Subject: Rear shock absorber for our middleweight sports motorcycle

Hello,

We need a rear shock absorber for our new middleweight sports motorcycle, with whatever joins it to the swingarm. It carries the rear of the machine and damps it. We will build 20,000 a year. It is a middle-priced machine, so cost matters, but riders will judge the suspension.

The frame is fixed. On top there is a cross-member, 25 mm thick and 60 mm wide, bored for one M14 x 1.5 stud. A pair of 8 mm lugs, 52 mm apart and bored for an M10 bolt, is there if you want it. That bolt lies 337 mm below the cross-member's underside and 94 mm to one side of the stud's axis. The swingarm's pickup turns on its own bearing, whose inner sleeve is 80 mm wide and takes an M12 bolt. It lies on the other side of the stud's axis. Tell us where to put it. Over full wheel travel it draws away by about 40 mm and pulls with up to 12 kN. Between the frame rails there is 170 mm of width.

Our chassis people ask for at least 55 mm of damper stroke and a spring rate of 80 to 105 N/mm. At 0.3 m/s the damper should give 2.5 to 3.5 kN in rebound and less than 1 kN in compression. The whole unit should weigh under 5.5 kg dry.

Riders must be able to set preload over at least 15 mm, and rebound and compression damping separately, each in at least 12 repeatable steps. The toolkit holds a 68-75 hook spanner and a flat screwdriver. Dealers must be able to change the spring without opening the damper, and to rebuild the damper.

It lives in spray, grit and winter salt, and its oil may reach 100 °C.

Our plant does general vehicle work: welding, machining, presswork, moulding, casting, forging, heat treatment and finishing. Standard hardware, seals and bearings come from catalogues, and special jobs go to outside suppliers.

Regards,
Purchasing, chassis group

---

**1. Turning 40 mm of pull into a useful stroke**

A shock pulled directly by the swingarm would have 40 mm of stroke and carry 12 kN. The brief asks for 55 mm. I therefore use the frame's lugs as the pivot of a rocker. Two links pull its 64 mm arm, and the shock sits on a 100 mm arm whose lever is 96 mm at full bump. A swing of 36° gives 64 × 0.63 rad = 40 mm at the links and 62 mm at the shock. The load falls to at most 12,000 × 64 / 96 = 8,000 N.

The shock is 335 mm between its bolts. Its upper bolt sits 35 mm below the cross-member, including two washers that set the ride height.

**2. Where the gas goes**

The rod displaces oil as it enters, so the damper needs a gas space. A 14 mm rod displaces 154 mm² × 62 mm = 9.5 cm³. With five times that volume of gas, the pressure rises by only a quarter.

Gas behind a floating piston in the same 40 mm bore would take 48 cm³ / 12.6 cm² = 38 mm, plus about 12 mm for the piston. Only 14 mm is free beyond the rod at full bump. Even with less gas for a shorter stroke, only about 40 mm of stroke would remain. The gas goes into a reservoir beside the head instead, in a nitrile bladder of 55 cm³ charged to 10 bar. It pushes the rod out with 154 N.

**3. Spring and preload**

- The spring has 11 mm wire, 80 mm outside diameter and 5 active coils. Its rate is 81,500 × 11⁴ / (8 × 69³ × 5) = 91 N/mm.
- It is 207.5 mm long as fitted, with 10.5 mm of preload. At full bump and most preload, 207.5 - 62 - 12 - 77 leaves 56 mm before the coils touch.
- Two notched rings on the tube's M46 x 1.5 thread set the preload and lock it. They move 12 mm one way and 10 mm the other.
- The lower seat has a 16 mm slot that passes the 14 mm rod. With the spring held back, the seat slides out sideways and the spring comes off a closed damper.

**4. Damping, and two separate adjusters**

- The piston carries 0.2 mm spring steel shims, six for compression and seven for rebound. Stiff stacks suit the high rebound force.
- For rebound, oil also enters the hollow rod and passes a tapered needle. A screw across the clevis wedges the needle toward its seat. Five turns with four clicks each give 20 steps.
- For compression, the displaced oil passes a second needle on its way to the reservoir. Four turns give 16 steps. A sprung washer lets oil back, and another opens at an estimated 35 bar to relieve the needle.

**5. Holding 85 bar**

- I allow peaks of 85 bar on the rod side and 60 bar at the head. The steel tube has a 3 mm wall, so its hoop stress is 8.5 × 20 / 3 = 57 MPa. Under the thread and at the plain nose about 1.95 mm remains, and even the full 85 bar would give only 8.5 × 20 / 1.95 = 87 MPa there.
- The seal head pushes on its snap ring with 8.5 × 1,103 mm² = 9.4 kN. A snap ring, unlike a rolled-in edge, lets a dealer rebuild the damper.
- The rod seal's heel bears on a 1.5 mm land, which keeps the oil's pressure off the guide bush.
- The rebound needle's O-ring is of 90 Shore A, because it holds 85 bar across at least 0.2 mm of play.

**6. Pivots and links**

- The rocker's three pivots and the shock's upper eye turn on drawn-cup needle bearings, 18 x 24 x 16, between grease seals. The worst ones carry about 8 kN. Full-complement bearings have an estimated static rating of 31 kN, a safety of 3.9. Caged ones of the same size come to about 2.1, and I want 3.
- At these pivots each bolt clamps a stack 1 mm longer than its boss, so tightening cannot lock the joint.
- The links pass the shock on both sides. They stand 80 mm apart to suit the pickup, and the spring is 80 mm wide, so straight links would have no clearance where they cross its crest. They are cranked outward by 28 mm at the inner face.
- The crank bends under load. With clamped ends the lever is about 19 mm. Each link takes 6,000 N, and a 20 x 6 section would give 6,000 × 19 / 120 mm³ = 950 MPa, plus 50 MPa of tension. An 18 x 5 strip would see about 1,500 MPa in bending and yield. The links are 42CrMo4 at 47 HRC, which yields near 1,300 MPa.
- At 6 mm the links would hold but tire if the suspension bottoms often, and a link that breaks can throw the rider. The strip is therefore 10 mm thick. That gives 6,000 × 19 / 333 mm³ = 342 MPa, plus 30 MPa of tension, and costs 0.3 kg, 7 mm of width and bolts 10 mm longer.

**7. Making it at 20,000 a year**

- **Head:** gravity die cast A356, then T6, bored, drilled and painted. Both oil passages are drilled through the mouths of larger bores, so they need no plugs.
- **Rocker and clevis:** forged 6061, T6, then milled. They need draft and a single parting plane.
- **Tube:** S355, turned, threaded and honed, then zinc plated and painted.
- **Rod:** 42CrMo4 tube, turned, induction hardened, ground and chromed.
- **Piston and valve plate:** free-cutting steel, turned, with milled or drilled ports.
- **Seal head, end cap, valve body, reservoir cap, spring pilot:** turned 6061.
- **Needles:** turned stainless steel. **Jet:** turned brass. **Collars, rebound screw:** turned free-cutting steel.
- **Pivot sleeves:** 16MnCr5, turned, case hardened and ground, because the bearings' needles roll on them.
- **Springs:** coiled from spring steel wire.
- **Shims, stop plate, spring seat, preload rings, bracket:** stamped. The rings are then threaded and the bracket bent.
- **Links:** 10 mm strip, bent, hardened and coated with zinc flake, which brings no hydrogen into hard steel.
- **Stud:** cold headed, with a knurl that presses into the bracket.
- **Spring guide, bladder, bump stop, top-out rubber:** moulded.
- **Bought:** bearings, seals, guide bush, O-rings, snap rings, ball plungers, bolts, nuts and the oil port's plug.

**8. Order of assembly**

1. Press the bearing and seals into the head's eye and slide in the sleeve. Put rings and pilot on the tube and screw it into the head.
2. Build the compression valve and screw it in. Fit the bladder to its cap, push it into the reservoir and fit the snap ring.
3. Build the rod: jet, needle, lock nut, clevis, bump stop, end cap, snap ring, seal head, shims, piston and nut.
4. Push the rod unit in, fit the ring and press on the end cap.
5. Fill with oil under vacuum through the M8 port, plug it, then charge the gas.
6. Fit spring and guide, hold them back and slide in the slotted seat.
7. Bolt on the bracket with its stud, then the rocker, collars and links.

**9. Check against the brief**

- **Frame interfaces:** met. The stud takes the 25 mm cross-member and its nut, and the collars fill the 52 mm between the lugs. The lugs' bolt lies 335 + 35 - 33 = 337 mm below the cross-member and 94 mm aside.
- **Pickup:** 80 mm and M12 met, position missed. Its bolt must stay over 46 mm from the shock's axis to clear the spring, and more with a boss around it. With 40 mm of travel the links then end at least 19° off square at full bump. That takes 5% or more off the shock's load, but brings the frame pivot's to about 8 kN. The links must also leave the rebound screw reachable. You asked me for the position, so before release I must work it out from your swingarm's arc and the size of its boss, and the model doesn't have it yet; if no place clears both spring and screw, the links must become longer.
- **Width under 170 mm:** met, 156 mm over the links.
- **Stroke of 55 mm:** met, 62 mm, the last 12 mm against the foam stop.
- **Rate of 80 to 105 N/mm:** met, 91 N/mm.
- **Preload of 15 mm:** met, 12 + 10 = 22 mm. The rings are 70 mm across, for the 68-75 hook spanner.
- **Twelve steps each:** met, 20 and 16. Both adjusters have a slot for the flat screwdriver.
- **Damping:** to be tested. I estimate 3 kN in rebound and 0.8 kN in compression.
- **Mass under 5.5 kg:** to be weighed. I calculate 5.1 kg dry, and longer links would add to it.
- **Pull of 12 kN:** to be tested. Links and bearings hold it by calculation. Rocker, clevis, head and bracket have no such sum yet, and their strength and fatigue must be calculated before release. The links need a fatigue test, and a lower crank would ease them.
- **Spring change and rebuild:** met. The slotted seat frees the spring with the damper closed. With the end cap pulled off, the snap ring lets the seal head out.
- **Salt, grit and 100 °C:** to be tested. The rod seal is ordered for 120 °C, 100 bar and 3 m/s, which its supplier must confirm.
- **Cost:** not costed. I still have to work out piece and tooling costs for 20,000 a year.

Three more points stay open. The spring sees about 1,070 MPa at full bump and 1,240 MPa at most preload, so it must be 54SiCr6 wire, shot peened and preset; ordinary wire would take a set. Its fatigue life isn't shown and needs a test at most preload. If it sags or breaks, the tube's thread must end up to 7 mm sooner, which still leaves 15 mm of preload, or the spring needs thicker wire and more coils, which keep its rate. Head, rocker and clevis depend on a T6 treatment that may have to go outside. The bearing rating and the O-ring's extrusion limit are calculated or handbook values, to be confirmed by the suppliers.

design.py (build123d, millimetres) builds the pieces and their assembly, and ends with product, the parts list, where each made piece names the folder of its shop programs. Its other words: bodies: what moves as one, the first standing still; joins: how the copies of a body hold; joints: a tree, each at 0 in the pose drawn; after: joints that move first; holds_by: the pair that keeps a setting, or hand, or load; stops: copies that meet at the end of a range; loops: pins that close a linkage; followers: pushed along until they touch; springs: their two ends; order: each copy with the way it comes from, and how far; show: about six seconds of the product at work; stands: false if it is held, hung or bolted down; mounted: what a wall, door or bench holds; part_of: the larger machine; carries: the load of its use; yearly: how many are made in a year; spec: the ratings, loads, sizes and flows of such a product; aside: pushed off its place meanwhile; tolerances: datums, sizes and fits that matter, by piece. Part 1 of 2:

FILE: design.py
import math

from build123d import *


UP = (Align.CENTER, Align.CENTER, Align.MIN)
CUT = Mode.SUBTRACT
FLIP = Rot(180, 0, 0)


def polar(radius, angle):
    return Vector(radius, 0).rotate(Axis.Z, angle)


def tan(angle):
    return math.tan(math.radians(angle))


def steps(start, *runs, edge=0.4, inside=False):
    """The outline (diameter, z) of a stepped shaft or bore from its runs (diameter, end), with chamfered edges."""
    way, outline = -1 if inside else 1, []
    for k, (d, end) in enumerate(runs):
        first = k == 0 or way * (d - runs[k - 1][0]) > 0
        last = k == len(runs) - 1 or way * (d - runs[k + 1][0]) > 0
        outline += [(d - 2 * way * edge, start), (d, start + edge)] if first else [(d, start)]
        outline += [(d, end - edge), (d - 2 * way * edge, end)] if last else [(d, end)]
        start = end
    return outline


# Layout: x runs along the shock from the clevis bolt
LENGTH = 335
STROKE = 62
WORKING_LOAD, LINK_PULL = 8000, 12000  # newtons on the shock and on both links at full bump
GAS_BAR, HEAD_BAR, REBOUND_BAR = 10, 60, 85  # the nitrogen's charge, and the oil's peaks on either side of the piston
MOUNT_GAP, MOUNT_HOLE = 30, 10.2  # motorcycle shock mount for an M10 bolt
LINK_HOLE = 12.2  # M12 bolt
DRAFT, FORGE_DRAFT = 2, 3
CONE, FINE_CONE = 20, 10  # half angles of the rebound needle and its wedge, and of the compression needle
LEAD_IN, LEAD_ANGLE = 0.5, 30  # at the mouth of each bore that takes a seal or a bearing
LEAD_L = LEAD_IN / tan(LEAD_ANGLE)

# Spring, seat, guide and rings
SEAT_X, SEAT_D, SEAT_T = 50, 70, 5
SEAT_HOLE, SEAT_SLOT = 25.2, 16  # lifted off the clevis and its nut, the seat slides out sideways past the rod
GUIDE_D, GUIDE_L, GUIDE_FLANGE, GUIDE_FLANGE_T, GUIDE_WALL, GUIDE_DRAFT = 57, 89, 76, 2.5, 3.6, 0.5
GUIDE_SKIRT = 1.5  # centres the guide on the seat, whose slot drains it
RING_X, RING_D, RING_T = 267, 70, 4
NOTCHES, NOTCH_W, NOTCH_DEPTH = 16, 6.5, 3.5  # for a 68-75 hook spanner
PILOT_D, PILOT_T = 72, 2
PILOT_L, PILOT_BORE = 9, 46.3  # its spigot centres the spring's upper end
PILOT_OUTSIDE = steps(-PILOT_L, (GUIDE_D, -PILOT_T), (PILOT_D, 0))
PILOT_INSIDE = steps(-PILOT_L, (PILOT_BORE, 0), inside=True)
SPRING_D, SPRING_WIRE, SPRING_COILS = 80, 11, 5
SPRING_X = SEAT_X + SEAT_T + GUIDE_FLANGE_T
SPRING_L = RING_X - PILOT_T - SPRING_X
PRELOAD, PRELOAD_RANGE = 10.5, 12
BUMP_D, BUMP_TIP, BUMP_L, BUMP_RECESS, BUMP_RECESS_L = 42, 24, 31, 26.5, 12.5

# Cylinder: z from its mouth
CYLINDER_X, CYLINDER_D, CYLINDER_L, CYLINDER_PITCH = 139, 46, 164, 1.5
THREAD_FROM = RING_X - PRELOAD_RANGE - CYLINDER_X  # the thread's run-out limits the preload
BORE, MOUTH_D = 40, 41  # cylinder and reservoir are wider as far as the snap ring, so that the seals pass its groove untouched
NOSE_D, NOSE_L = 43.9, 7  # plain, for the head's O-ring
CYLINDER_OUTSIDE = [*steps(0, (CYLINDER_D, CYLINDER_L), edge=0.6)[:2], (CYLINDER_D, CYLINDER_L - NOSE_L - 1), (NOSE_D, CYLINDER_L - NOSE_L),
                    (NOSE_D, CYLINDER_L - 1.1), (NOSE_D - 0.8, CYLINDER_L)]
WIRE, WIRE_GROOVE_W, WIRE_LIP, WIRE_HOOP = 2.5, 2.65, 1.15, 37.3  # DIN 7993 B40 snap ring; its groove is square
WIRE_Z = 9
CYLINDER_GROOVE = (BORE + WIRE, WIRE_Z - WIRE_LIP, WIRE_Z - WIRE_LIP + WIRE_GROOVE_W)
CYLINDER_INSIDE = [*steps(0, (MOUTH_D, WIRE_Z), inside=True)[:2], (MOUTH_D, CYLINDER_GROOVE[2]), (BORE, CYLINDER_GROOVE[2] + LEAD_L), (BORE, CYLINDER_L - 0.2), (BORE + 0.4, CYLINDER_L)]
PLUG_FIT = BORE - 0.1
END_CAP_T, END_CAP_L = 3, 5
END_CAP_OUTSIDE = steps(-END_CAP_T, (CYLINDER_D, 0), (MOUTH_D + 0.08, END_CAP_L))
END_CAP_INSIDE = steps(-END_CAP_T, (15, 0), (34, END_CAP_L), inside=True)

# Seal head: z from its outer face
ROD_D, SEAL_D, BUSH_D, WIPER_L, BUSH_L, SEAL_L = 14, 22, 16, 4, 15, 5
HOOP_L, SEAL_Z, SEAL_WASHER_Z, SEAL_HEAD_L = 3, 21, 27, 33.5
LAND_D, LAND_Z = ROD_D + 0.3, SEAL_Z - 1.5  # the seal's heel bears on this land, which keeps the oil's pressure off the guide bush
SEAL_WASHER, SEAL_WASHER_SEAT = (15, 28, 2.5), 28.2  # ISO 7089 M14
TOP_OUT_BORE, TOP_OUT_D, TOP_OUT_TIP, TOP_OUT_L, TOP_OUT_PROUD = 20, 31.6, 28, 8, 4  # it has room to bulge, clear of the rod's ports
TOP_OUT_SEAT, TOP_OUT_GROOVE = 31, (31.5, 30, 32.5)  # the rubber swells into the groove
SEAL_HEAD_X = CYLINDER_X + WIRE_Z + WIRE / 2 - HOOP_L
SEAL_HEAD_OUTSIDE = steps(0, (WIRE_HOOP, HOOP_L), (PLUG_FIT, SEAL_HEAD_L), edge=0.2)
WIPER_SIDE = steps(0, (SEAL_D, WIPER_L), (BUSH_D, LAND_Z), edge=0.3, inside=True)
OIL_SIDE = steps(SEAL_Z, (SEAL_D, SEAL_WASHER_Z), (SEAL_WASHER_SEAT, SEAL_WASHER_Z + SEAL_WASHER[2]), (TOP_OUT_SEAT, SEAL_HEAD_L), edge=0.3, inside=True)
SEAL_HEAD_INSIDE = [*WIPER_SIDE[:-2], (BUSH_D, LAND_Z), *steps(LAND_Z, (LAND_D, SEAL_Z), edge=0.1, inside=True), (SEAL_D, SEAL_Z), *OIL_SIDE[2:]]
SEAL_HEAD_GROOVE = (36, 16, 19.3)

# Piston and shims, from the rod's shoulder
SHOULDER_X = SEAL_HEAD_X + SEAL_WASHER_Z + SEAL_WASHER[2] + TOP_OUT_L
SPIGOT_D, SPIGOT_L, SPIGOT_PITCH, SPIGOT_THREAD, SPIGOT_HOLE = 12, 40, 1.25, 17, 12.1  # its nut is tightened to 33 Nm
STOP_D, STOP_T = 30, 3
SHIM_T, SHIM_D = 0.2, {"A": 34, "B": 29, "C": 25, "D": 21}
CLAMP_D, CLAMP_T, PISTON_WASHER = 18, 0.5, (13, 24, 2.5)  # DIN 988 and ISO 7089 M12
COMPRESSION_STACK = "DCBAAA"  # over three pockets of two ports: 0.8 kN at 0.3 m/s, 2 kN at 1 m/s
REBOUND_STACK = "AAABBCD"  # over three ports: 3 kN at 0.3 m/s
PISTON_D, PISTON_L = 39.6, 16
BAND_GROOVE, PISTON_GROOVE = (37, 4, 13), (34, 7.2, 9.85)
DOWN_PORTS, UP_PORTS = range(30, 360, 60), range(0, 360, 120)  # angles of the ports that a valve under, or over, a ported plate shuts
PISTON_PORTS = (13.7, 4, 3)  # radius, diameter, depth of the inlets
POCKET_ARC, POCKET_W, POCKET_H = 60, 3, 1
PISTON_OUTSIDE = steps(0, (PISTON_D, PISTON_L))
PISTON_X = SHOULDER_X + STOP_T + CLAMP_T + len(COMPRESSION_STACK) * SHIM_T
CLAMP_X = PISTON_X + PISTON_L + len(REBOUND_STACK) * SHIM_T

# Rod: z from its clevis end
ROD_X, ROD_PITCH, ROD_THREAD_L, ROD_BORE, ROD_FIT = 39.5, 1.5, 31, 5, ROD_D - 0.04  # M14 x 1.5, run out without a neck
ROD_NOSE_D, ROD_NOSE_L = 12, 3  # it bottoms in the clevis, which fixes the needle's range
ROD_SHOULDER = SHOULDER_X - ROD_X
ROD_L = ROD_SHOULDER + SPIGOT_L
ROD_OUTSIDE = [*steps(0, (ROD_NOSE_D, ROD_NOSE_L), edge=0.3)[:2], (ROD_NOSE_D, ROD_NOSE_L), (ROD_D, ROD_NOSE_L + 1), (ROD_D, ROD_THREAD_L), (ROD_FIT, ROD_THREAD_L),
               (ROD_FIT, ROD_SHOULDER - 0.1), (ROD_FIT - 0.2, ROD_SHOULDER), (SPIGOT_D, ROD_SHOULDER), *steps(ROD_SHOULDER, (SPIGOT_D, ROD_L), edge=0.8)[2:]]
ROD_GROOVE = (7.8, 2, 4.5)
ROD_PORT_D, ROD_PORT_Z, JET_SEAT_D, JET_SEAT_L = 2.5, ROD_SHOULDER - 3.5, 6, 46
JET_BORE, JET_L, JET_HEAD, JET_THREAD_D, JET_PITCH, JET_THREAD_L, JET_TAPPED = 3, 15, (8, 3), 7, 0.5, 8.5, 9.5
JET_OUTSIDE, JET_RELIEF = steps(-JET_L, (JET_SEAT_D - 0.05, -JET_THREAD_L), (JET_THREAD_D, 0), JET_HEAD, edge=0.2), (6.3, -1.5, 0)
BUMP_INSIDE = [(BUMP_RECESS, 0), (BUMP_RECESS - 1, BUMP_RECESS_L), (ROD_D + 0.4, BUMP_RECESS_L), (ROD_D - 0.6, BUMP_L)]

# Clevis and rebound adjuster: z from the rod's axis
CLEVIS_W, CLEVIS_H, CLEVIS_EDGE, SLOT_X, SLOT_CORNER = 28, 42, 1.5, 22, 1.5
CLEVIS_SPIGOT_D, CLEVIS_END, CLEVIS_NUT = SEAT_HOLE - 0.2, 60, (21, 7)  # ISO 4035 M14
DIMPLE_X, DIMPLE_D = 44, 3
SCREW_X, SCREW_SEAT_D, SCREW_TOP = 31, 13, 20.5
SCREW_SEAT_Z, SCREW_BORE, SCREW_THREAD_D, SCREW_PITCH, SCREW_HOLE_Z = 11.5, 10.1, 10, 0.75, -18.5
SCREW_TURNS = (-1, 4)  # out and in
NEEDLE_D, NEEDLE_TIP = 4.8, 1.5
SCREW_TAIL = (-12.5, SCREW_TURNS[0] * SCREW_PITCH - NEEDLE_D / 2)  # backed out, its shoulder stops under the needle
WEDGE_D, WAIST_D, SCREW_STEM_D, SCREW_HEAD_Z = 4.8, 4, SCREW_THREAD_D, 16  # with the needle on its seat the head still has 1.5 to go
SCREW_OUTSIDE = [*steps(SCREW_TAIL[0], (SCREW_THREAD_D, SCREW_TAIL[1]))[:2], (SCREW_THREAD_D, SCREW_TAIL[1]), (WAIST_D, SCREW_TAIL[1]),
                 *[(d, (d - WEDGE_D) / 2 / tan(CONE)) for d in (WAIST_D, SCREW_STEM_D)], (SCREW_STEM_D, SCREW_HEAD_Z),
                 *steps(SCREW_HEAD_Z, (SCREW_SEAT_D - 0.2, SCREW_TOP), edge=0.3)]
SCREW_GROOVE, SCREW_DETENT_Z, SCREW_CLICKS = (11.25, 17.2, 18.5), 8.5, (7.5, 13)  # a light O-ring, against dirt only
DRIVER_SLOT, DRIVER_DEPTH = 1, 1.5
NEEDLE_X = SCREW_X + WEDGE_D / 2 + NEEDLE_D / 2 / math.cos(math.radians(CONE))  # centre of its round end
NEEDLE_TRAVEL = [turns * SCREW_PITCH * tan(CONE) for turns in SCREW_TURNS]
NEEDLE_POINT = [(d, ROD_X + ROD_L - JET_L - NEEDLE_TRAVEL[1] - NEEDLE_X + (JET_BORE - d) / 2 / tan(CONE)) for d in (NEEDLE_D, NEEDLE_TIP)]
PLUNGER_D, PLUNGER_PITCH, PLUNGER_L, BALL_D, BALL_STROKE = 4, 0.7, 9, 2.5, 0.8  # M4 ball plunger
CLICKS, CLICK_DEPTH, PLUNGER_GAP = 4, 1, 0.2  # 90 degree grooves: 65 to 80 Nmm a click
BALL_SET = BALL_D / math.sqrt(2) - CLICK_DEPTH - PLUNGER_GAP + BALL_STROKE - BALL_D / 2  # how far a groove holds the ball in

# Head: from the centre of its eye
COLLAR_D, COLLAR_MOUTH, COLLAR_END = 53, -50, -25
EYE_D, EYE_W, NECK_W = 35, 24, 46
EYE_PAD_D = 31
VALVE_AT, VALVE_BOSS_D, VALVE_Z, VALVE_BOSS_UNDER = Vector(-20, -40), 35, 22, 20
TANK_AT, TANK_D, TANK_Z, TANK_UNDER, TANK_DRAFT = Vector(18, -67.5), 49, 66, 24, 1
WEB_W, WEB_OVER, WEB_UNDER, BRIDGE_FROM, BRIDGE_W, BRIDGE_H = 31, 11, 15, Vector(-31, -10), 27, 14.5
RIDGE_W, RIDGE_H = 16, 18
SOCKET_FLOOR = CYLINDER_X + CYLINDER_L - LENGTH
SOCKET_SEAT_D, SOCKET_RELIEF = NOSE_D + 0.1, (46.2, SOCKET_FLOOR - 8.5, SOCKET_FLOOR - 5.5)
SOCKET_GROOVE = (47.1, SOCKET_FLOOR - 3.85, SOCKET_FLOOR - 1.2)  # between two plain lands
TANK_FLOOR, TANK_WIRE_Z = -19.5, 62
TANK_GROOVE = (BORE + WIRE, TANK_WIRE_Z + WIRE_LIP - WIRE_GROOVE_W, TANK_WIRE_Z + WIRE_LIP)
VALVE_THREAD_D, VALVE_PITCH, VALVE_BORE, VALVE_FLOOR, VALVE_THREAD_Z, VALVE_MOUTH = 22, 1, 20, -15.5, 8, (22.2, 4)
VALVE_STEP_Z = 0.3  # wider above, so that the plate's O-ring passes the outlet
PASSAGE_D, PASSAGE_IN_AT, PASSAGE_IN_TO, PASSAGE_OUT_Z = 5, Vector(SOCKET_FLOOR, -14, -3.5), Vector(-15.5, -40, -10), 15  # drilled through the socket and the valve's mouth
PASSAGES = [(PASSAGE_IN_AT, (PASSAGE_IN_TO - PASSAGE_IN_AT).normalized(), 28), (VALVE_AT + (0, 0, PASSAGE_OUT_Z), ((TANK_AT - VALVE_AT).normalized() - (0, 0, 1)).normalized(), 42)]
BLEED_D, BLEED_PITCH, BLEED_L, BLEED_COLLAR, BLEED_KEY = 8, 1, 8, (12, 3), 4  # DIN 908 M8 x 1 plug under the valve, where the oil is filled and bled
BLEED_BOSS_D, BLEED_UNDER, BLEED_RING = 18, 23, (8.2, 12, 1)  # DIN 7603

# Compression valve: z from its seat on the head
VALVE_TURN, VALVE_D, VALVE_AF, VALVE_HEX_Z, VALVE_TOP = 55, 29, 25, 4.5, 7.5
STEM_D, STEM_Z, NECK_D, NECK_Z, NECK_TOP, CROSS_D, CROSS_Z = 7, -36, 9, -21, -12.5, 3, -17.5
VALVE_OUTSIDE = steps(STEM_Z, (STEM_D - 0.05, NECK_Z), (NECK_D, NECK_TOP), (VALVE_THREAD_D, 0), (VALVE_D, VALVE_TOP), edge=0.2)
VALVE_GROOVE, PLATE_GROOVE, CLIP_GROOVE, CLIP_T = (19, -3.5, -0.8), (17.5, -24.8, -22.8), (6, -34.5, -33.75), 0.7
PLATE_Z, PLATE_TOP, PLATE_FOOT, PLATE_PORTS = -26.5, NECK_Z - 0.1, CLIP_GROOVE[1] + CLIP_T, (6.8, 2, 1.2)
PLATE_OUTSIDE = steps(PLATE_FOOT, (NECK_D, PLATE_Z), (VALVE_BORE - 0.1, PLATE_TOP), edge=0.2)
ADJUSTER_BORE, ADJUSTER_THREAD_D, ADJUSTER_PITCH, ADJUSTER_TURNS = 8, 6, 0.5, 2
ADJUSTER_BORE_Z, ADJUSTER_THREAD_Z, VALVE_SEAT_Z, VALVE_DETENT_Z = 0, -15.5, -20, 3
GLAND_D, GLAND_Z = 7, -6.5  # narrower, so that the needle's O-ring passes the detent's hole
SMALL_WIRE, SMALL_WIRE_Z, SMALL_GROOVE = 0.8, 6.2, (8.8, 5.7, 6.6)  # DIN 7993 B8 snap ring
ADJUSTER_TRAVEL = ADJUSTER_TURNS * ADJUSTER_PITCH
ADJUSTER_D, ADJUSTER_TOP, ADJUSTER_TAIL = ADJUSTER_BORE - 0.1, 7.2, ADJUSTER_THREAD_Z + ADJUSTER_TRAVEL + 2 * ADJUSTER_PITCH
ADJUSTER_TOP_D = 6  # the snap ring passes between it and the bore
ADJUSTER_GROOVE, ADJUSTER_RELIEF, ADJUSTER_CLICKS = (4.5, -4.2, -2.2), (5.3, -6.7, -5.2), (1.8, 4.2)
ADJUSTER_OUTSIDE = [*[(d, VALVE_SEAT_Z + ADJUSTER_TRAVEL + (d - JET_BORE) / 2 / tan(FINE_CONE)) for d in (NEEDLE_TIP, 4)], (4, ADJUSTER_TAIL),
                    *steps(ADJUSTER_TAIL, (ADJUSTER_THREAD_D, ADJUSTER_RELIEF[2]), (GLAND_D - 0.1, ADJUSTER_BORE_Z + ADJUSTER_TRAVEL + 0.2),
                           (ADJUSTER_D, SMALL_WIRE_Z - SMALL_WIRE / 2 - ADJUSTER_TRAVEL), (ADJUSTER_TOP_D, ADJUSTER_TOP), edge=0.1)]
CHECK_WASHER, CHECK_LIFT, VALVE_SPRING_D = (NECK_D + 0.2, 17, 0.5), 0.6, 12
CHECK_WIRE, CHECK_PRELOAD = 0.9, 1  # the lower washer lets the oil back at 1 bar
RELIEF_WIRE, RELIEF_PRELOAD = 1.2, 6  # the upper washer lets it past the needle at 35 bar, which keeps the rod side from cavitating
CHECK_SPRING_L, RELIEF_SPRING_L = PLATE_Z - CHECK_WASHER[2] - PLATE_FOOT, NECK_TOP - PLATE_TOP - CHECK_WASHER[2]

# Reservoir cap and bladder: z from the cap's shoulder under the snap ring
CAP_TOP, CAP_DISH_D, CAP_DISH_Z, FILL_D = 5, 31, 3.8, 2
CAP_LIP, CAP_BOTTOM, CAP_GROOVE, CAP_HOLLOW = 35.5, -11.5, (33.5, -9.5, -4.5), (28, -4)
FILL_PLUG_D, FILL_SEAT_D, FILL_PLUG_T = 9, 8, 5  # pierced by the gas needle
CAP_OUTSIDE = steps(CAP_BOTTOM, (CAP_LIP, CAP_GROOVE[2]), (PLUG_FIT, 0), (WIRE_HOOP, CAP_TOP), edge=0.2)
BLADDER_D, BLADDER_END, BLADDER_WALL, BLADDER_CORNER, BEAD_SQUEEZE = 35, -78, 1.5, 12, 0.3

# Top bracket and stud
BRACKET_T, BRACKET_BEND, BRACKET_BACK, BRACKET_W, EAR_D, EAR_L, BRACKET_CORNER = 5, 5, 30, 44, 34, 14, 2.4
STUD_D, STUD_PITCH, STUD_L, STUD_HOLE = 14, 1.5, 60, 14.25  # M14 x 1.5 frame mount
STUD_HEAD_D, STUD_HEAD_W, STUD_HEAD_H = 26, MOUNT_GAP - 2 * BRACKET_BEND, 4.5  # trimmed to lie between the bends
STUD_NECK_D, STUD_NECK_L, STUD_PLAIN = STUD_HOLE + 0.15, 4.5, 6  # its knurl cuts into the bracket, as a wheel stud's does
SPLIT_PIN_D, SPLIT_PIN_Z = 3.2, STUD_L - 5

# Rocker: from the shock's pivot
FRAME_ARM, FRAME_ANGLE, LINK_ARM, LINK_ANGLE = 100, 70.5, 61, 108.5
SHOCK_PIVOT, FRAME_PIVOT, LINK_PIVOT = Vector(0, 0), polar(FRAME_ARM, FRAME_ANGLE), polar(LINK_ARM, LINK_ANGLE)
FRAME_GAP, LINK_GAP, END_PLAY = 38, 80, 1
PIVOTS = [(SHOCK_PIVOT, MOUNT_GAP), (FRAME_PIVOT, FRAME_GAP), (LINK_PIVOT, LINK_GAP)]
ROCKER_T, ROCKER_END, ROCKER_BACK, ROCKER_HOLLOW, ROCKER_BOSS_D, ROCKER_PAD_D = 24, 17, 14, 100, 36, 30
RIM, RIB, RIB_ANGLE, POCKET_DEPTH = 6, 7, -20, 8
LUG_D, LUG_OUT, LUGS = 9, 18, [(FRAME_PIVOT, 178, 18), (FRAME_PIVOT, 262, 18), (LINK_PIVOT, 240, 35), (LINK_PIVOT, -10, 30)]
BEARING_BORE, BEARING_D, BEARING_L, BEARING_NEEDLES, GREASE_SEAL_L = 18, 24, 16, 31, 3  # HN1816, full complement
BEARING_SEAT = BEARING_D - 0.03
SLEEVE_D = BEARING_BORE - 0.01
HAT_D, HAT_RIM, HAT_HUB, HAT_H = 29, 3, 20, 7  # collars of the frame pivot
HAT_SPIGOT, FRAME_LUG = 5, 8  # the grease seals grip the collars' spigots, and the bolt has room for two lugs of the frame

FRAME_SLEEVE_L = FRAME_GAP - 2 * HAT_SPIGOT
HAT_OUTSIDE = steps(-HAT_SPIGOT, (SLEEVE_D, 0), (HAT_D, HAT_RIM), (HAT_HUB, HAT_H), edge=0.6)

# Tie links
LINK_L, LINK_EYE, LINK_NECK, LINK_HEADING, CRANK_FROM, CRANK_ANGLE = 168, 31, 45, 56, 28, 29

LINK_W, LINK_T, CRANK_RADIUS = 20, 10, 18  # a thinner strip would tire where the crank bends
CRANK_RISE = (LINK_L / 2 - CRANK_FROM) * tan(CRANK_ANGLE)
LINK_END = LINK_PIVOT + polar(LINK_L, LINK_HEADING)
AXIS_Z = LINK_GAP / 2 + LINK_T + CRANK_RISE - (CRANK_RADIUS + LINK_T / 2) * (1 / math.cos(math.radians(CRANK_ANGLE)) - 1)

# Small-flange bolts and nuts with fine threads: across flats, flange, nut's height, pitch
FLANGED = {10: (14, 20, 9.5, 1.25), 12: (17, 25, 12, 1.25), 14: (19, 26, 14, STUD_PITCH)}
BOLTS = {"Shock bolt": (10, 55), "Frame bolt": (10, 80), "Link bolt": (12, 120)}


def turned(outline, mode=Mode.ADD):
    """Revolves an outline of (diameter, z) about the z axis."""
    with BuildSketch(Plane.XZ) as section:
        Polygon((0, outline[0][1]), *[(d / 2, z) for d, z in outline], (0, outline[-1][1]), align=None)
    revolve(section.sketch, Axis.Z, mode=mode)


def bore(d, z0, z1):
    with Locations((0, 0, z0)):
        Cylinder(d / 2, z1 - z0, align=UP, mode=CUT)


def lead_in(d, z):
    """The cone at z that guides a seal down into a bore."""
    with Locations((0, 0, z - LEAD_L)):
        Cone(d / 2, d / 2 + LEAD_IN, LEAD_L, align=UP, mode=CUT)


def bearing_seat(gap):
    Hole(BEARING_SEAT / 2)
    with Locations(Rot(), FLIP):
        lead_in(BEARING_SEAT, (gap - END_PLAY) / 2)


def groove(d, z0, z1):
    add(Pos(0, 0, z0) * make_ring(d, 2 * SPRING_D, z1 - z0), mode=CUT)


def ports(radius, d, inlet, z0, z1):
    """Ports for both ways; a slot from the rim leads the oil into each, past the valve on that face."""
    for angles, z in ((DOWN_PORTS, z1 - inlet), (UP_PORTS, z0)):
        with PolarLocations(radius, len(angles), angles[0]):
            bore(d, z0, z1)
            with Locations((0, 0, z)):
                Box(radius, d, inlet, align=(Align.MIN, Align.CENTER, Align.MIN), mode=CUT)


def driver_slot(d, top):
    with Locations((0, 0, top)):
        Box(2 * d, DRIVER_SLOT, 2 * DRIVER_DEPTH, mode=CUT)


def adjuster_drive(d, span, top):
    """The grooves that the detent ball clicks into, and the screwdriver slot."""
    size = 1.2 * CLICK_DEPTH
    with BuildPart(mode=Mode.PRIVATE) as vee:
        with BuildSketch():
            Polygon((0, 0), (size, -size), (size, size), align=None)
        extrude(amount=span[1] - span[0], dir=(0, 0, 1))
        with Locations(Plane.YZ, Plane.YZ.shift_origin((0, 0, span[1] - span[0]))):
            Cone(0, size, size, align=UP)
    with Locations((0, 0, span[0])), PolarLocations(d / 2 - CLICK_DEPTH, CLICKS):
        add(vee.part, mode=CUT)
    driver_slot(d, top)


def boss(d, height, edge, angle=DRAFT, seam=0):
    with BuildPart() as cone:
        Cone(d / 2, d / 2 - height * tan(angle), height, align=UP, rotation=(0, 0, seam))
        fillet(cone.edges().sort_by(Axis.Z)[-1], edge)
    return cone.part


def slab(face, height, edge, angle=DRAFT):
    with BuildPart() as prism:
        extrude(face, height, dir=(0, 0, 1))
        draft(prism.faces().filter_by(Plane.XY, reverse=True), Plane.XY, angle)
        fillet(prism.edges().group_by(Axis.Z)[-1], edge)
    return prism.part


def blend(builder, radius):
    """Fillets the edges that the last feature made above the parting plane."""
    fillet(builder.edges(Select.NEW).filter_by(lambda edge: edge.bounding_box().max.Z > 0.1), radius)


def make_ring(inside, outside, thickness):
    with BuildPart() as ring:
        Cylinder(outside / 2, thickness, align=UP)
        Hole(inside / 2)
    return ring.part


def make_turned(outside, inside=None, grooves=(), bores=()):
    with BuildPart() as piece:
        turned(outside)
        if inside:
            turned(inside, CUT)
        for sizes in grooves:
            groove(*sizes)
        for sizes in bores:
            bore(*sizes)
    return piece.part


def head_half(valve_height, tank_height, web_height, valve_edge, tank_edge, ridge=False):
    """The head's outside on one side of the parting plane."""
    with BuildSketch() as neck:
        with BuildLine():
            side, root = polar(EYE_D / 2, 80), Vector(COLLAR_END - 5, NECK_W / 2)
            Polyline(side, root, (root.X, -root.Y), (side.X, -side.Y))
            ThreePointArc((side.X, -side.Y), (EYE_D / 2, 0), side)
        make_face()
    with BuildSketch() as web:
        SlotCenterPoint((VALVE_AT + TANK_AT) / 2, TANK_AT, WEB_W)
    with BuildSketch() as crest:
        SlotCenterPoint((VALVE_AT + TANK_AT) / 2, TANK_AT, RIDGE_W)
    with BuildSketch() as bridge:
        SlotCenterPoint((VALVE_AT + BRIDGE_FROM) / 2, VALVE_AT, BRIDGE_W)
    with BuildPart() as outrigger:
        add(slab(web.face(), web_height, 4 if ridge else 8))
        if ridge:
            add(slab(crest.face(), RIDGE_H, 4))
            blend(outrigger, 2.5)
        with Locations(VALVE_AT):
            add(boss(VALVE_BOSS_D, valve_height, valve_edge, seam=190))
        blend(outrigger, 2)
        with Locations(TANK_AT):
            add(boss(TANK_D, tank_height, tank_edge, TANK_DRAFT, seam=-30))
        blend(outrigger, 2)
        add(slab(bridge.face(), BRIDGE_H, 8))
        blend(outrigger, 3)
    with BuildPart() as half:
        with BuildSketch() as collar:
            r = COLLAR_D / 2
            Polygon((COLLAR_MOUTH, 0), (COLLAR_END + 2, 0), (COLLAR_END, r), (COLLAR_MOUTH + 4, r), (COLLAR_MOUTH, r - 2), align=None)
            fillet(collar.vertices().sort_by_distance((COLLAR_END, r))[0], 1.5)
        revolve(axis=Axis.X, revolution_arc=180)
        add(slab(neck.face(), EYE_W / 2, 5))
        blend(half, 1.5)
        add(outrigger.part)
        blend(half, 2)
        add(boss(EYE_PAD_D, (MOUNT_GAP - END_PLAY) / 2, 0.8))
    return half.part


def head_outside():
    """The head before it is bored, with stock on the filling port's boss."""
    with BuildPart() as under:
        add(head_half(VALVE_BOSS_UNDER, TANK_UNDER, WEB_UNDER, 2.5, 6.5))
        with Locations(VALVE_AT):
            add(boss(BLEED_BOSS_D, TANK_UNDER, 0.8))
        blend(under, 2)
    return head_half(VALVE_Z, TANK_Z, WEB_OVER, 1.5, 0.8, ridge=True) + under.part.mirror(Plane.XY)


def make_head():
    with BuildPart() as head:
        add(head_outside())
        bearing_seat(MOUNT_GAP)
        with Locations(Plane.YZ):
            bore(CYLINDER_D, COLLAR_MOUTH, SOCKET_RELIEF[1])
            bore(SOCKET_SEAT_D, COLLAR_MOUTH, SOCKET_FLOOR)
            bore(*SOCKET_RELIEF)
            bore(*SOCKET_GROOVE)
        with Locations(VALVE_AT):
            bore(BLEED_BOSS_D + 2, -TANK_UNDER - 1, -BLEED_UNDER)
            bore(BLEED_D, -BLEED_UNDER, VALVE_FLOOR)
            bore(VALVE_BORE, VALVE_FLOOR, VALVE_Z)
            lead_in(VALVE_BORE, VALVE_STEP_Z)
            bore(VALVE_THREAD_D - VALVE_PITCH, VALVE_STEP_Z, VALVE_Z)
            bore(VALVE_THREAD_D, VALVE_THREAD_Z, VALVE_Z)
            bore(VALVE_MOUTH[0], VALVE_Z - VALVE_MOUTH[1], VALVE_Z)
            lead_in(VALVE_MOUTH[0], VALVE_Z)
        with Locations(TANK_AT):
            bore(BORE, TANK_FLOOR, TANK_Z)
            bore(MOUTH_D, TANK_WIRE_Z, TANK_Z)
            bore(*TANK_GROOVE)
            lead_in(BORE, TANK_GROOVE[1])
        for start, heading, depth in PASSAGES:
            with Locations(Plane(start, z_dir=heading)):
                bore(PASSAGE_D, -PASSAGE_D, depth)
    return head.part


def rocker_outside(stock=0):
    """The rocker before it is bored, with stock on the faces of its bosses."""
    end, back, hollow = ROCKER_END, ROCKER_BACK, ROCKER_HOLLOW
    left = LINK_ANGLE + math.degrees(math.acos((end - back) / LINK_ARM))
    top = (FRAME_PIVOT - LINK_PIVOT).get_signed_angle(Vector(1, 0)) + 90
    right = FRAME_ANGLE - math.degrees(math.acos((FRAME_ARM**2 + (hollow + end) ** 2 - (hollow + back) ** 2) / (2 * FRAME_ARM * (hollow + end))))
    foot = FRAME_PIVOT + (polar(hollow + end, right) - FRAME_PIVOT).normalized() * back
    with BuildSketch() as outline:
        with BuildLine():
            ThreePointArc(polar(end, left), (0, -end), polar(end, right))
            RadiusArc(polar(end, right), foot, hollow)
            RadiusArc(foot, FRAME_PIVOT + polar(back, top), -back)
            Line(FRAME_PIVOT + polar(back, top), LINK_PIVOT + polar(back, top))
            RadiusArc(LINK_PIVOT + polar(back, top), LINK_PIVOT + polar(back, left), -back)
            Line(LINK_PIVOT + polar(back, left), polar(end, left))
        make_face()
    with BuildSketch() as pockets:
        offset(outline.sketch, -RIM)
        Circle(end, mode=CUT)
        with Locations(LINK_PIVOT, FRAME_PIVOT):
            Circle(ROCKER_BOSS_D / 2 + 4, mode=CUT)
        with Locations(Location(LINK_PIVOT, RIB_ANGLE)):
            Rectangle(FRAME_ARM, RIB, mode=CUT)
        fillet(pockets.vertices(), 3.5)
    with BuildPart() as rocker:
        add(slab(outline.face(), ROCKER_T / 2, 1.5))
        for (at, gap), d, seam in zip(PIVOTS, (ROCKER_PAD_D, ROCKER_BOSS_D, ROCKER_BOSS_D), (270, 30, 160)):
            with Locations(at):
                add(boss(d, (gap - END_PLAY) / 2 + stock, 0.8, FORGE_DRAFT, seam))
            if d == ROCKER_BOSS_D:
                blend(rocker, 3)
        for face in pockets.faces():
            add(Pos(0, 0, ROCKER_T / 2 + 1) * slab(face, POCKET_DEPTH + 1, 2.5, 3 * DRAFT).mirror(Plane.XY), mode=CUT)
            blend(rocker, 0.8)
        for at, angle, height in LUGS:
            with Locations(at + polar(LUG_OUT, angle)):
                add(boss(LUG_D, height, 1, FORGE_DRAFT, seam=angle + 180))
        mirror(about=Plane.XY)
    return rocker.part


def make_rocker():
    with BuildPart() as rocker:
        add(rocker_outside(stock=1))
        for at, gap in PIVOTS:
            with Locations(at):
                bearing_seat(gap)
                bore(ROCKER_BOSS_D + 4, (gap - END_PLAY) / 2, LINK_GAP)
                bore(ROCKER_BOSS_D + 4, -LINK_GAP, (END_PLAY - gap) / 2)
    return rocker.part


def clevis_body(end):
    """The forged block, from its round end to x = end."""
    with BuildSketch() as outline:
        Circle(CLEVIS_W / 2)
        Rectangle(end, CLEVIS_W, align=(Align.MIN, Align.CENTER))
        fillet(outline.vertices().group_by(Axis.X)[-1], 3)
    half = slab(outline.face(), CLEVIS_H / 2, CLEVIS_EDGE, FORGE_DRAFT)
    return half + half.mirror(Plane.XY)


def make_clevis():
    with BuildPart() as clevis:
        add(clevis_body(SEAT_X + 5))
        split(bisect_by=Plane.YZ.offset(SEAT_X), keep=Keep.BOTTOM)
        with BuildSketch(Plane.XZ):
            RectangleRounded(2 * SLOT_X, MOUNT_GAP, SLOT_CORNER)
        extrude(amount=CLEVIS_W, both=True, mode=CUT)
        Hole(MOUNT_HOLE / 2)
        with Locations(Plane.YZ.offset(SEAT_X)):
            Cylinder(CLEVIS_SPIGOT_D / 2, CLEVIS_END - SEAT_X, align=UP)
        with Locations(Plane.YZ):
            bore(ROD_D, ROD_X + 1.5 * ROD_PITCH, CLEVIS_END)
            bore(ROD_D - ROD_PITCH, ROD_X, CLEVIS_END)
            bore(ROD_BORE, SCREW_X, CLEVIS_END)
        with Locations((SCREW_X, 0)):
            bore(SCREW_SEAT_D, SCREW_SEAT_Z, CLEVIS_H)
            lead_in(SCREW_SEAT_D, CLEVIS_H / 2)
            bore(SCREW_BORE, SCREW_TAIL[1], CLEVIS_H)
            bore(SCREW_THREAD_D, SCREW_HOLE_Z + 2 * SCREW_PITCH, 0)
            bore(SCREW_THREAD_D - SCREW_PITCH, SCREW_HOLE_Z, 0)
        with Locations(Plane((SCREW_X, 0, SCREW_DETENT_Z), z_dir=(0, 1, 0))):
            bore(PLUNGER_D, 0, CLEVIS_W)
        with Locations((DIMPLE_X, 0, CLEVIS_H / 2)):  # setting mark
            Cone(0, DIMPLE_D, DIMPLE_D, mode=CUT)
    return clevis.part


def make_cylinder():
    return make_turned(CYLINDER_OUTSIDE, CYLINDER_INSIDE, bores=[CYLINDER_GROOVE])


def make_end_cap():
    return make_turned(END_CAP_OUTSIDE, END_CAP_INSIDE)


def make_seal_head():
    return make_turned(SEAL_HEAD_OUTSIDE, SEAL_HEAD_INSIDE, [SEAL_HEAD_GROOVE], [TOP_OUT_GROOVE])


def make_rod():
    with BuildPart() as rod:
        turned(ROD_OUTSIDE)
        Hole(ROD_BORE / 2)
        bore(JET_SEAT_D, ROD_L - JET_SEAT_L, ROD_L)
        bore(JET_THREAD_D - JET_PITCH, ROD_L - JET_TAPPED - 2 * JET_PITCH, ROD_L)
        bore(JET_THREAD_D, ROD_L - JET_TAPPED, ROD_L)
        bore(*ROD_GROOVE)
        with Locations(Plane.YZ.shift_origin((0, 0, ROD_PORT_Z))):
            Hole(ROD_PORT_D / 2)
    return rod.part


def make_rebound_jet():
    with BuildPart() as jet:
        turned(JET_OUTSIDE)
        groove(*JET_RELIEF)
        Hole(JET_BORE / 2)
        driver_slot(*JET_HEAD)
    return jet.part


def make_rebound_needle():
    with BuildPart() as needle:
        turned([(NEEDLE_D, 0), *NEEDLE_POINT])
        Sphere(NEEDLE_D / 2)
    return needle.part


def make_rebound_screw():
    with BuildPart() as screw:
        turned(SCREW_OUTSIDE)
        groove(*SCREW_GROOVE)
        adjuster_drive(SCREW_STEM_D, SCREW_CLICKS, SCREW_TOP)
    return screw.part


def make_piston():
    with BuildPart() as piston:
        turned(PISTON_OUTSIDE)
        groove(*BAND_GROOVE)
        groove(*PISTON_GROOVE)
        Hole(SPIGOT_HOLE / 2)
        ports(*PISTON_PORTS, 0, PISTON_L)
        with BuildSketch():
            for angle in DOWN_PORTS[::2]:
                SlotArc(Edge.make_circle(PISTON_PORTS[0], start_angle=angle, end_angle=angle + POCKET_ARC), POCKET_W)
        extrude(amount=POCKET_H, mode=CUT)
    return piston.part


def make_shim(size):
    return make_ring(SPIGOT_HOLE, SHIM_D[size], SHIM_T)


def make_stop_plate():
    return make_ring(SPIGOT_HOLE, STOP_D, STOP_T)


def make_top_out_rubber():
    return make_turned([(TOP_OUT_D, 0), (TOP_OUT_D, TOP_OUT_L - TOP_OUT_PROUD), (TOP_OUT_TIP, TOP_OUT_L)], bores=[(TOP_OUT_BORE, 0, TOP_OUT_L)])

def make_valve_body():
    with BuildPart() as valve:
        turned(VALVE_OUTSIDE)
        groove(*VALVE_GROOVE)
        groove(*CLIP_GROOVE)
        with BuildSketch(Plane.XY.offset(VALVE_HEX_Z)):
            Circle(VALVE_D)
            RegularPolygon(VALVE_AF / 2, 6, major_radius=False, mode=CUT)
        extrude(amount=VALVE_TOP, mode=CUT)
        Hole(JET_BORE / 2)
        bore(ADJUSTER_THREAD_D - ADJUSTER_PITCH, VALVE_SEAT_Z, VALVE_TOP)
        bore(ADJUSTER_THREAD_D, ADJUSTER_THREAD_Z, VALVE_TOP)
        bore(GLAND_D, GLAND_Z, VALVE_TOP)
        bore(ADJUSTER_BORE, ADJUSTER_BORE_Z, VALVE_TOP)
        lead_in(GLAND_D, ADJUSTER_BORE_Z)
        bore(*SMALL_GROOVE)
        with Locations(Plane.YZ.shift_origin((0, 0, CROSS_Z))):
            Hole(CROSS_D / 2)
        with Locations(Plane.YZ.shift_origin((0, 0, VALVE_DETENT_Z))):
            bore(PLUNGER_D, 0, VALVE_D)
    return valve.part

def make_valve_plate():
    with BuildPart() as plate:
        turned(PLATE_OUTSIDE)
        groove(*PLATE_GROOVE)
        bore(STEM_D, PLATE_FOOT, PLATE_TOP)
        ports(*PLATE_PORTS, PLATE_Z, PLATE_TOP)
    return plate.part


def make_compression_needle():
    with BuildPart() as needle:
        turned(ADJUSTER_OUTSIDE)
        groove(*ADJUSTER_GROOVE)
        groove(*ADJUSTER_RELIEF)
        adjuster_drive(ADJUSTER_D, ADJUSTER_CLICKS, ADJUSTER_TOP)
    return needle.part


def make_check_washer():
    return make_ring(*CHECK_WASHER)


def make_check_spring():
    return make_ring(VALVE_SPRING_D - 2 * CHECK_WIRE, VALVE_SPRING_D, CHECK_SPRING_L)


def make_relief_spring():
    return make_ring(VALVE_SPRING_D - 2 * RELIEF_WIRE, VALVE_SPRING_D, RELIEF_SPRING_L)


def make_reservoir_cap():
    hollow, roof = CAP_HOLLOW
    return make_turned(CAP_OUTSIDE, grooves=[CAP_GROOVE], bores=[(CAP_DISH_D, CAP_DISH_Z, CAP_TOP), (hollow, CAP_BOTTOM, roof), (FILL_SEAT_D, roof, roof + FILL_PLUG_T), (FILL_D, roof, CAP_TOP)])


def make_filling_plug():
    with BuildPart() as plug:
        Cylinder(FILL_PLUG_D / 2, FILL_PLUG_T, align=UP)
    return plug.part


def bladder_form(wall=0):
    """The bladder's outside, or with a wall the room inside it."""
    root, under, over = CAP_GROOVE
    if wall:
        bead = [(CAP_LIP - 0.8, under + 0.2), (root - 2 * BEAD_SQUEEZE, under + 0.6), (root - 2 * BEAD_SQUEEZE, over - 0.4)]
    else:
        bead = [(CAP_LIP + 2 * BLADDER_WALL, under), (BORE + 2 * BEAD_SQUEEZE, (under + over) / 2), (CAP_LIP + 2 * BLADDER_WALL, over - 0.4)]
    with BuildPart() as form:
        turned([(BLADDER_D - 2 * wall, BLADDER_END + wall), (BLADDER_D - 2 * wall, CAP_BOTTOM - 7), (CAP_LIP + 2 * (BLADDER_WALL - wall), CAP_BOTTOM - 0.5), *bead])
        fillet(form.edges().filter_by(GeomType.CIRCLE).sort_by(Axis.Z)[0], BLADDER_CORNER - wall)
    return form.part


def make_bladder():
    with BuildPart() as bladder:
        add(bladder_form())
        add(bladder_form(BLADDER_WALL), mode=CUT)
    return bladder.part


def make_spring():
    return make_ring(SPRING_D - 2 * SPRING_WIRE, SPRING_D, SPRING_L)


def spring_seat_outline():
    with BuildSketch() as outline:
        Circle(SEAT_D / 2)
        Circle(SEAT_HOLE / 2, mode=CUT)
        Rectangle(SEAT_SLOT, SEAT_D, align=(Align.CENTER, Align.MIN), mode=CUT)
        fillet(outline.vertices().filter_by(lambda v: v.Y > 1), SEAT_T / 2)
    return outline.face()


def make_spring_seat():
    with BuildPart() as seat:
        extrude(spring_seat_outline(), SEAT_T, dir=(0, 0, 1))
    return seat.part


def make_spring_pilot():
    return make_turned(PILOT_OUTSIDE, PILOT_INSIDE)


def make_spring_guide():
    lean = 2 * (GUIDE_L - GUIDE_FLANGE_T) * tan(GUIDE_DRAFT)
    with BuildPart() as guide:
        turned([(GUIDE_FLANGE, -GUIDE_SKIRT), (GUIDE_FLANGE - 0.2, GUIDE_FLANGE_T), (GUIDE_D, GUIDE_FLANGE_T), (GUIDE_D - lean, GUIDE_L)])
        fillet(guide.edges().filter_by(GeomType.CIRCLE).filter_by_position(Axis.Z, GUIDE_FLANGE_T, GUIDE_FLANGE_T), 0.5)
        turned([(SEAT_D + 0.5, -GUIDE_SKIRT), (SEAT_D + 0.4, 0), (GUIDE_D - 2 * GUIDE_WALL, 0), (GUIDE_D - 2 * GUIDE_WALL + 2 * lean, GUIDE_L)], CUT)
    return guide.part


def make_bump_stop():
    with BuildPart() as stop:
        turned([(BUMP_D, 0), (BUMP_D - 1, BUMP_RECESS_L + 3), (BUMP_TIP, BUMP_L)])
        fillet(stop.edges().filter_by(GeomType.CIRCLE).sort_by(Axis.Z)[-1], 3)
        turned(BUMP_INSIDE, CUT)
    return stop.part


def preload_ring_outline():
    with BuildSketch() as outline:
        Circle(RING_D / 2)
        with PolarLocations(RING_D / 2, NOTCHES):
            Rectangle(2 * NOTCH_DEPTH, NOTCH_W, mode=CUT)
        fillet(outline.vertices().filter_by(lambda v: abs(v.Y) > 1), 1)
    return outline.face()


def make_preload_ring():
    with BuildPart() as ring:
        extrude(preload_ring_outline(), RING_T)
        Hole(CYLINDER_D / 2)
    return ring.part


def bracket_outline(end):
    """One ear, from its hole to x = end."""
    with BuildSketch() as ear:
        Circle(EAR_D / 2)
        Rectangle(end, EAR_D, align=(Align.MIN, Align.CENTER))
        with Locations((EAR_L, 0)):
            Rectangle(end - EAR_L, BRACKET_W, align=(Align.MIN, Align.CENTER))
        fillet(ear.vertices().filter_by_position(Axis.X, EAR_L, EAR_L), BRACKET_CORNER)
    return ear.face()


def make_bracket():
    with BuildPart() as bracket:
        with BuildSketch(Plane.XZ):
            RectangleRounded(2 * BRACKET_BACK, MOUNT_GAP + 2 * BRACKET_T, BRACKET_BEND + BRACKET_T)
            RectangleRounded(2 * (BRACKET_BACK - BRACKET_T), MOUNT_GAP, BRACKET_BEND, mode=CUT)
        extrude(amount=BRACKET_W, both=True)
        extrude(bracket_outline(BRACKET_BACK + 1), MOUNT_GAP, both=True, mode=Mode.INTERSECT)
        Hole(MOUNT_HOLE / 2)
        with Locations(Plane.YZ):
            Hole(STUD_HOLE / 2)
    return bracket.part


def stud_outline(threaded=STUD_D):
    return [*steps(-STUD_HEAD_H, (STUD_HEAD_D, 0))[:2], (STUD_HEAD_D, 0), (STUD_NECK_D, 0), (STUD_NECK_D, STUD_NECK_L), (STUD_D, STUD_NECK_L + 0.5), (STUD_D, STUD_PLAIN),
            (threaded, STUD_PLAIN + 1), (threaded, STUD_L - 1), (STUD_D - 2, STUD_L)]


def make_stud():
    with BuildPart() as stud:
        turned(stud_outline())
        Box(STUD_HEAD_W, 2 * STUD_HEAD_D, 3 * STUD_L, mode=Mode.INTERSECT)
        with Locations(Plane.YZ.shift_origin((0, 0, SPLIT_PIN_Z))):
            Hole(SPLIT_PIN_D / 2)
    return stud.part


def link_outline(length):
    with BuildSketch() as outline:
        Rectangle(length, LINK_W, align=(Align.MIN, Align.CENTER))
        with Locations((0, 0), (length, 0)):
            Circle(LINK_EYE / 2)
        fillet(outline.vertices().filter_by(lambda v: abs(abs(v.Y) - LINK_W / 2) < 0.01), LINK_NECK)
    return outline.face()


def make_link():
    with BuildPart() as link:
        with BuildSketch(Plane.XZ.offset(-LINK_EYE)):
            with BuildLine():
                half = LINK_T / 2
                FilletPolyline((-LINK_EYE, half), (CRANK_FROM, half), (LINK_L / 2, half + CRANK_RISE), (LINK_L - CRANK_FROM, half), (LINK_L + LINK_EYE, half), radius=CRANK_RADIUS + half)
            trace(line_width=LINK_T)
        extrude(amount=2 * LINK_EYE, dir=(0, -1, 0))
        extrude(link_outline(LINK_L), LINK_L, both=True, mode=Mode.INTERSECT)
        with Locations((0, 0), (LINK_L, 0)):
            Hole(LINK_HOLE / 2)
    return link.part


def make_sleeve(length, hole):
    return make_turned(steps(0, (SLEEVE_D, length)), bores=[(hole, 0, length)])


def make_shock_sleeve():
    return make_sleeve(MOUNT_GAP, MOUNT_HOLE)


def make_frame_sleeve():
    return make_sleeve(FRAME_SLEEVE_L, MOUNT_HOLE)


def make_link_sleeve():
    return make_sleeve(LINK_GAP, LINK_HOLE)


def make_collar():
    return make_turned(HAT_OUTSIDE, bores=[(MOUNT_HOLE, -HAT_SPIGOT, HAT_H)])


# Bought parts


def make_hexagon(across, height):
    with BuildPart() as hexagon:
        with BuildSketch():
            RegularPolygon(across / 2, 6, major_radius=False)
        extrude(amount=height)
        turned([(1.3 * across, 0), (1.3 * across, height - 0.1 * across), (0.95 * across, height)], Mode.INTERSECT)
    return hexagon.part


def make_nut(d, across, height):
    with BuildPart() as nut:
        add(make_hexagon(across, height))
        Hole(d / 2)
    return nut.part


def make_flange_nut(d):
    across, flange, height, _ = FLANGED[d]
    with BuildPart() as nut:
        add(make_hexagon(across, height))
        turned([(flange, 0), (flange, 0.15 * d), (across - 1, 0.32 * d)])
        Hole(d / 2)
    return nut.part


def make_flange_bolt(d, length):
    with BuildPart() as bolt:
        add(make_flange_nut(d))
        turned([(d - 2, -length), (d, 1 - length), (d, FLANGED[d][2])])
    return bolt.part


def make_bleed_plug():
    with BuildPart() as plug:
        turned([(BLEED_D - 1.4, -BLEED_L), (BLEED_D, 0.7 - BLEED_L), (BLEED_D, 0), (BLEED_COLLAR[0], 0), *steps(0, BLEED_COLLAR)[2:]])
        groove(BLEED_D - 1.6 * BLEED_PITCH, -1.5 * BLEED_PITCH, 0)
        with BuildSketch(Plane.XY.offset(BLEED_COLLAR[1])):
            RegularPolygon(BLEED_KEY / 2, 6, major_radius=False)
        extrude(amount=-BLEED_KEY, mode=CUT)
    return plug.part


def make_o_ring(inside, cord):
    with BuildPart() as ring:
        Torus((inside + cord) / 2, cord / 2)
    return ring.part


def make_snap_ring(d, wire, gap):
    with BuildPart() as ring:
        Torus(d / 2, wire / 2, major_angle=360 - math.degrees(2 * math.asin(gap / d)))
    return ring.part


def make_e_clip():
    with BuildPart() as clip:
        with BuildSketch():
            Circle(6)
            Circle(CLIP_GROOVE[0] / 2, mode=CUT)
            Polygon((0, 2.4), (0, -2.4), (7, -3), (7, 3), align=None, mode=CUT)
        extrude(amount=CLIP_T)
    return clip.part


def make_lip_seal(inside, outside, height, squeeze=0.4):
    """Its heel is at z = 0 and its lips open upward; the inner lip is drawn into the shaft by the squeeze."""
    w = outside - inside
    with BuildPart() as seal:
        turned([(outside, 0), (outside, height)])
        turned([(inside + 0.3, 0), (inside + 0.3, 0.4 * height), (inside - squeeze, 0.8 * height), (inside + 0.1 * w, height)], CUT)
        add(Pos(0, 0, 0.55 * height) * make_ring(inside + 0.35 * w, inside + 0.65 * w, height), mode=CUT)
    return seal.part


def make_piston_band():
    with BuildPart() as band:
        add(make_ring(BAND_GROOVE[0], BORE - 0.04, BAND_GROOVE[2] - BAND_GROOVE[1] - 0.2))
        Box(BORE, 0.2, BORE, align=(Align.MIN, Align.CENTER, Align.CENTER), mode=CUT)
    return band.part


def make_bearing_cup():
    with BuildPart() as cup:
        Cylinder(BEARING_D / 2, BEARING_L)
        fillet(cup.edges().filter_by(GeomType.CIRCLE), 0.8)
        Cylinder(BEARING_D / 2 - 1, BEARING_L - 2, mode=CUT)
        Hole(BEARING_BORE / 2 + 0.4)
    return cup.part


def make_bearing_needles():
    """The needles lie side by side, without a cage; the ring is the grease that holds them in the cup."""
    with BuildPart() as needles:
        Cylinder(BEARING_BORE / 2 + 1.5, BEARING_L - 2.2)
        Hole(BEARING_BORE / 2 + 0.6)
        with PolarLocations(BEARING_BORE / 2 + 1, BEARING_NEEDLES):
            Cylinder(0.99, BEARING_L - 3.4)
    return needles.part


def make_plunger_body():
    with BuildPart() as body:
        turned(steps(-PLUNGER_L, (PLUNGER_D, 0), edge=0.3))
        bore(BALL_D + 0.1, -5.5, -0.15)
        bore(BALL_D - 0.03, -0.15, 0)
        with Locations((0, 0, -PLUNGER_L)):
            Box(2 * PLUNGER_D, 0.6, 1.4, mode=CUT)
    return body.part


def make_plunger_ball():
    with BuildPart() as ball, Locations((0, 0, BALL_STROKE - BALL_SET - BALL_D / 2)):
        Sphere(BALL_D / 2)
    return ball.part


def along(x, turn=0):
    """On the shock's axis at x, with z toward the head."""
    return Pos(x, 0, AXIS_Z) * Rot(0, 90, 0) * Rot(0, 0, turn)


def upright(at, z=0, turn=0):
    """Square to the plane of the linkage."""
    return Pos(at.X, at.Y, AXIS_Z + z) * Rot(0, 0, turn)


def middle(slot):
    return Pos(0, 0, (slot[1] + slot[2]) / 2)


def shim_places(size):
    stacks = [(SHOULDER_X + STOP_T + CLAMP_T, COMPRESSION_STACK), (PISTON_X + PISTON_L, REBOUND_STACK)]
    return [along(x + k * SHIM_T) for x, stack in stacks for k, letter in enumerate(stack) if letter == size]


EYE, SCREW_AT = Vector(LENGTH, 0), Vector(SCREW_X, 0)
VALVE = upright(EYE + VALVE_AT, VALVE_Z, VALVE_TURN)
BLEED = upright(EYE + VALVE_AT, -BLEED_UNDER) * FLIP
CAP = upright(EYE + TANK_AT, TANK_WIRE_Z - WIRE / 2)
PLUNGERS = [upright(SCREW_AT, SCREW_DETENT_Z, 90) * Pos(SCREW_STEM_D / 2 + PLUNGER_GAP, 0, 0) * Rot(0, -90, 0),
            VALVE * Pos(ADJUSTER_D / 2 + PLUNGER_GAP, 0, VALVE_DETENT_Z) * Rot(0, -90, 0)]
BOSS_ENDS = [upright(at) * side * Pos(0, 0, (gap - END_PLAY) / 2) for at, gap in [*PIVOTS, (EYE, MOUNT_GAP)] for side in (Rot(), FLIP)]
BEARINGS = [upright(SHOCK_PIVOT), upright(FRAME_PIVOT), *[end * Pos(0, 0, -GREASE_SEAL_L - 1 - BEARING_L / 2) for end in BOSS_ENDS[4:6]], upright(EYE)]
GRIPS = [(SHOCK_PIVOT, CLEVIS_H), (EYE, MOUNT_GAP + 2 * BRACKET_T), (FRAME_PIVOT, FRAME_GAP + 2 * HAT_H), (LINK_PIVOT, LINK_GAP + 2 * LINK_T), (LINK_END, LINK_GAP + 2 * LINK_T)]
HEADS = [upright(at, -grip / 2 - 2 * FRAME_LUG * (at == FRAME_PIVOT)) * FLIP for at, grip in GRIPS]
NUTS = [upright(at, grip / 2, turn) for (at, grip), turn in zip(GRIPS, (15, 30, 10, 25, 0))]
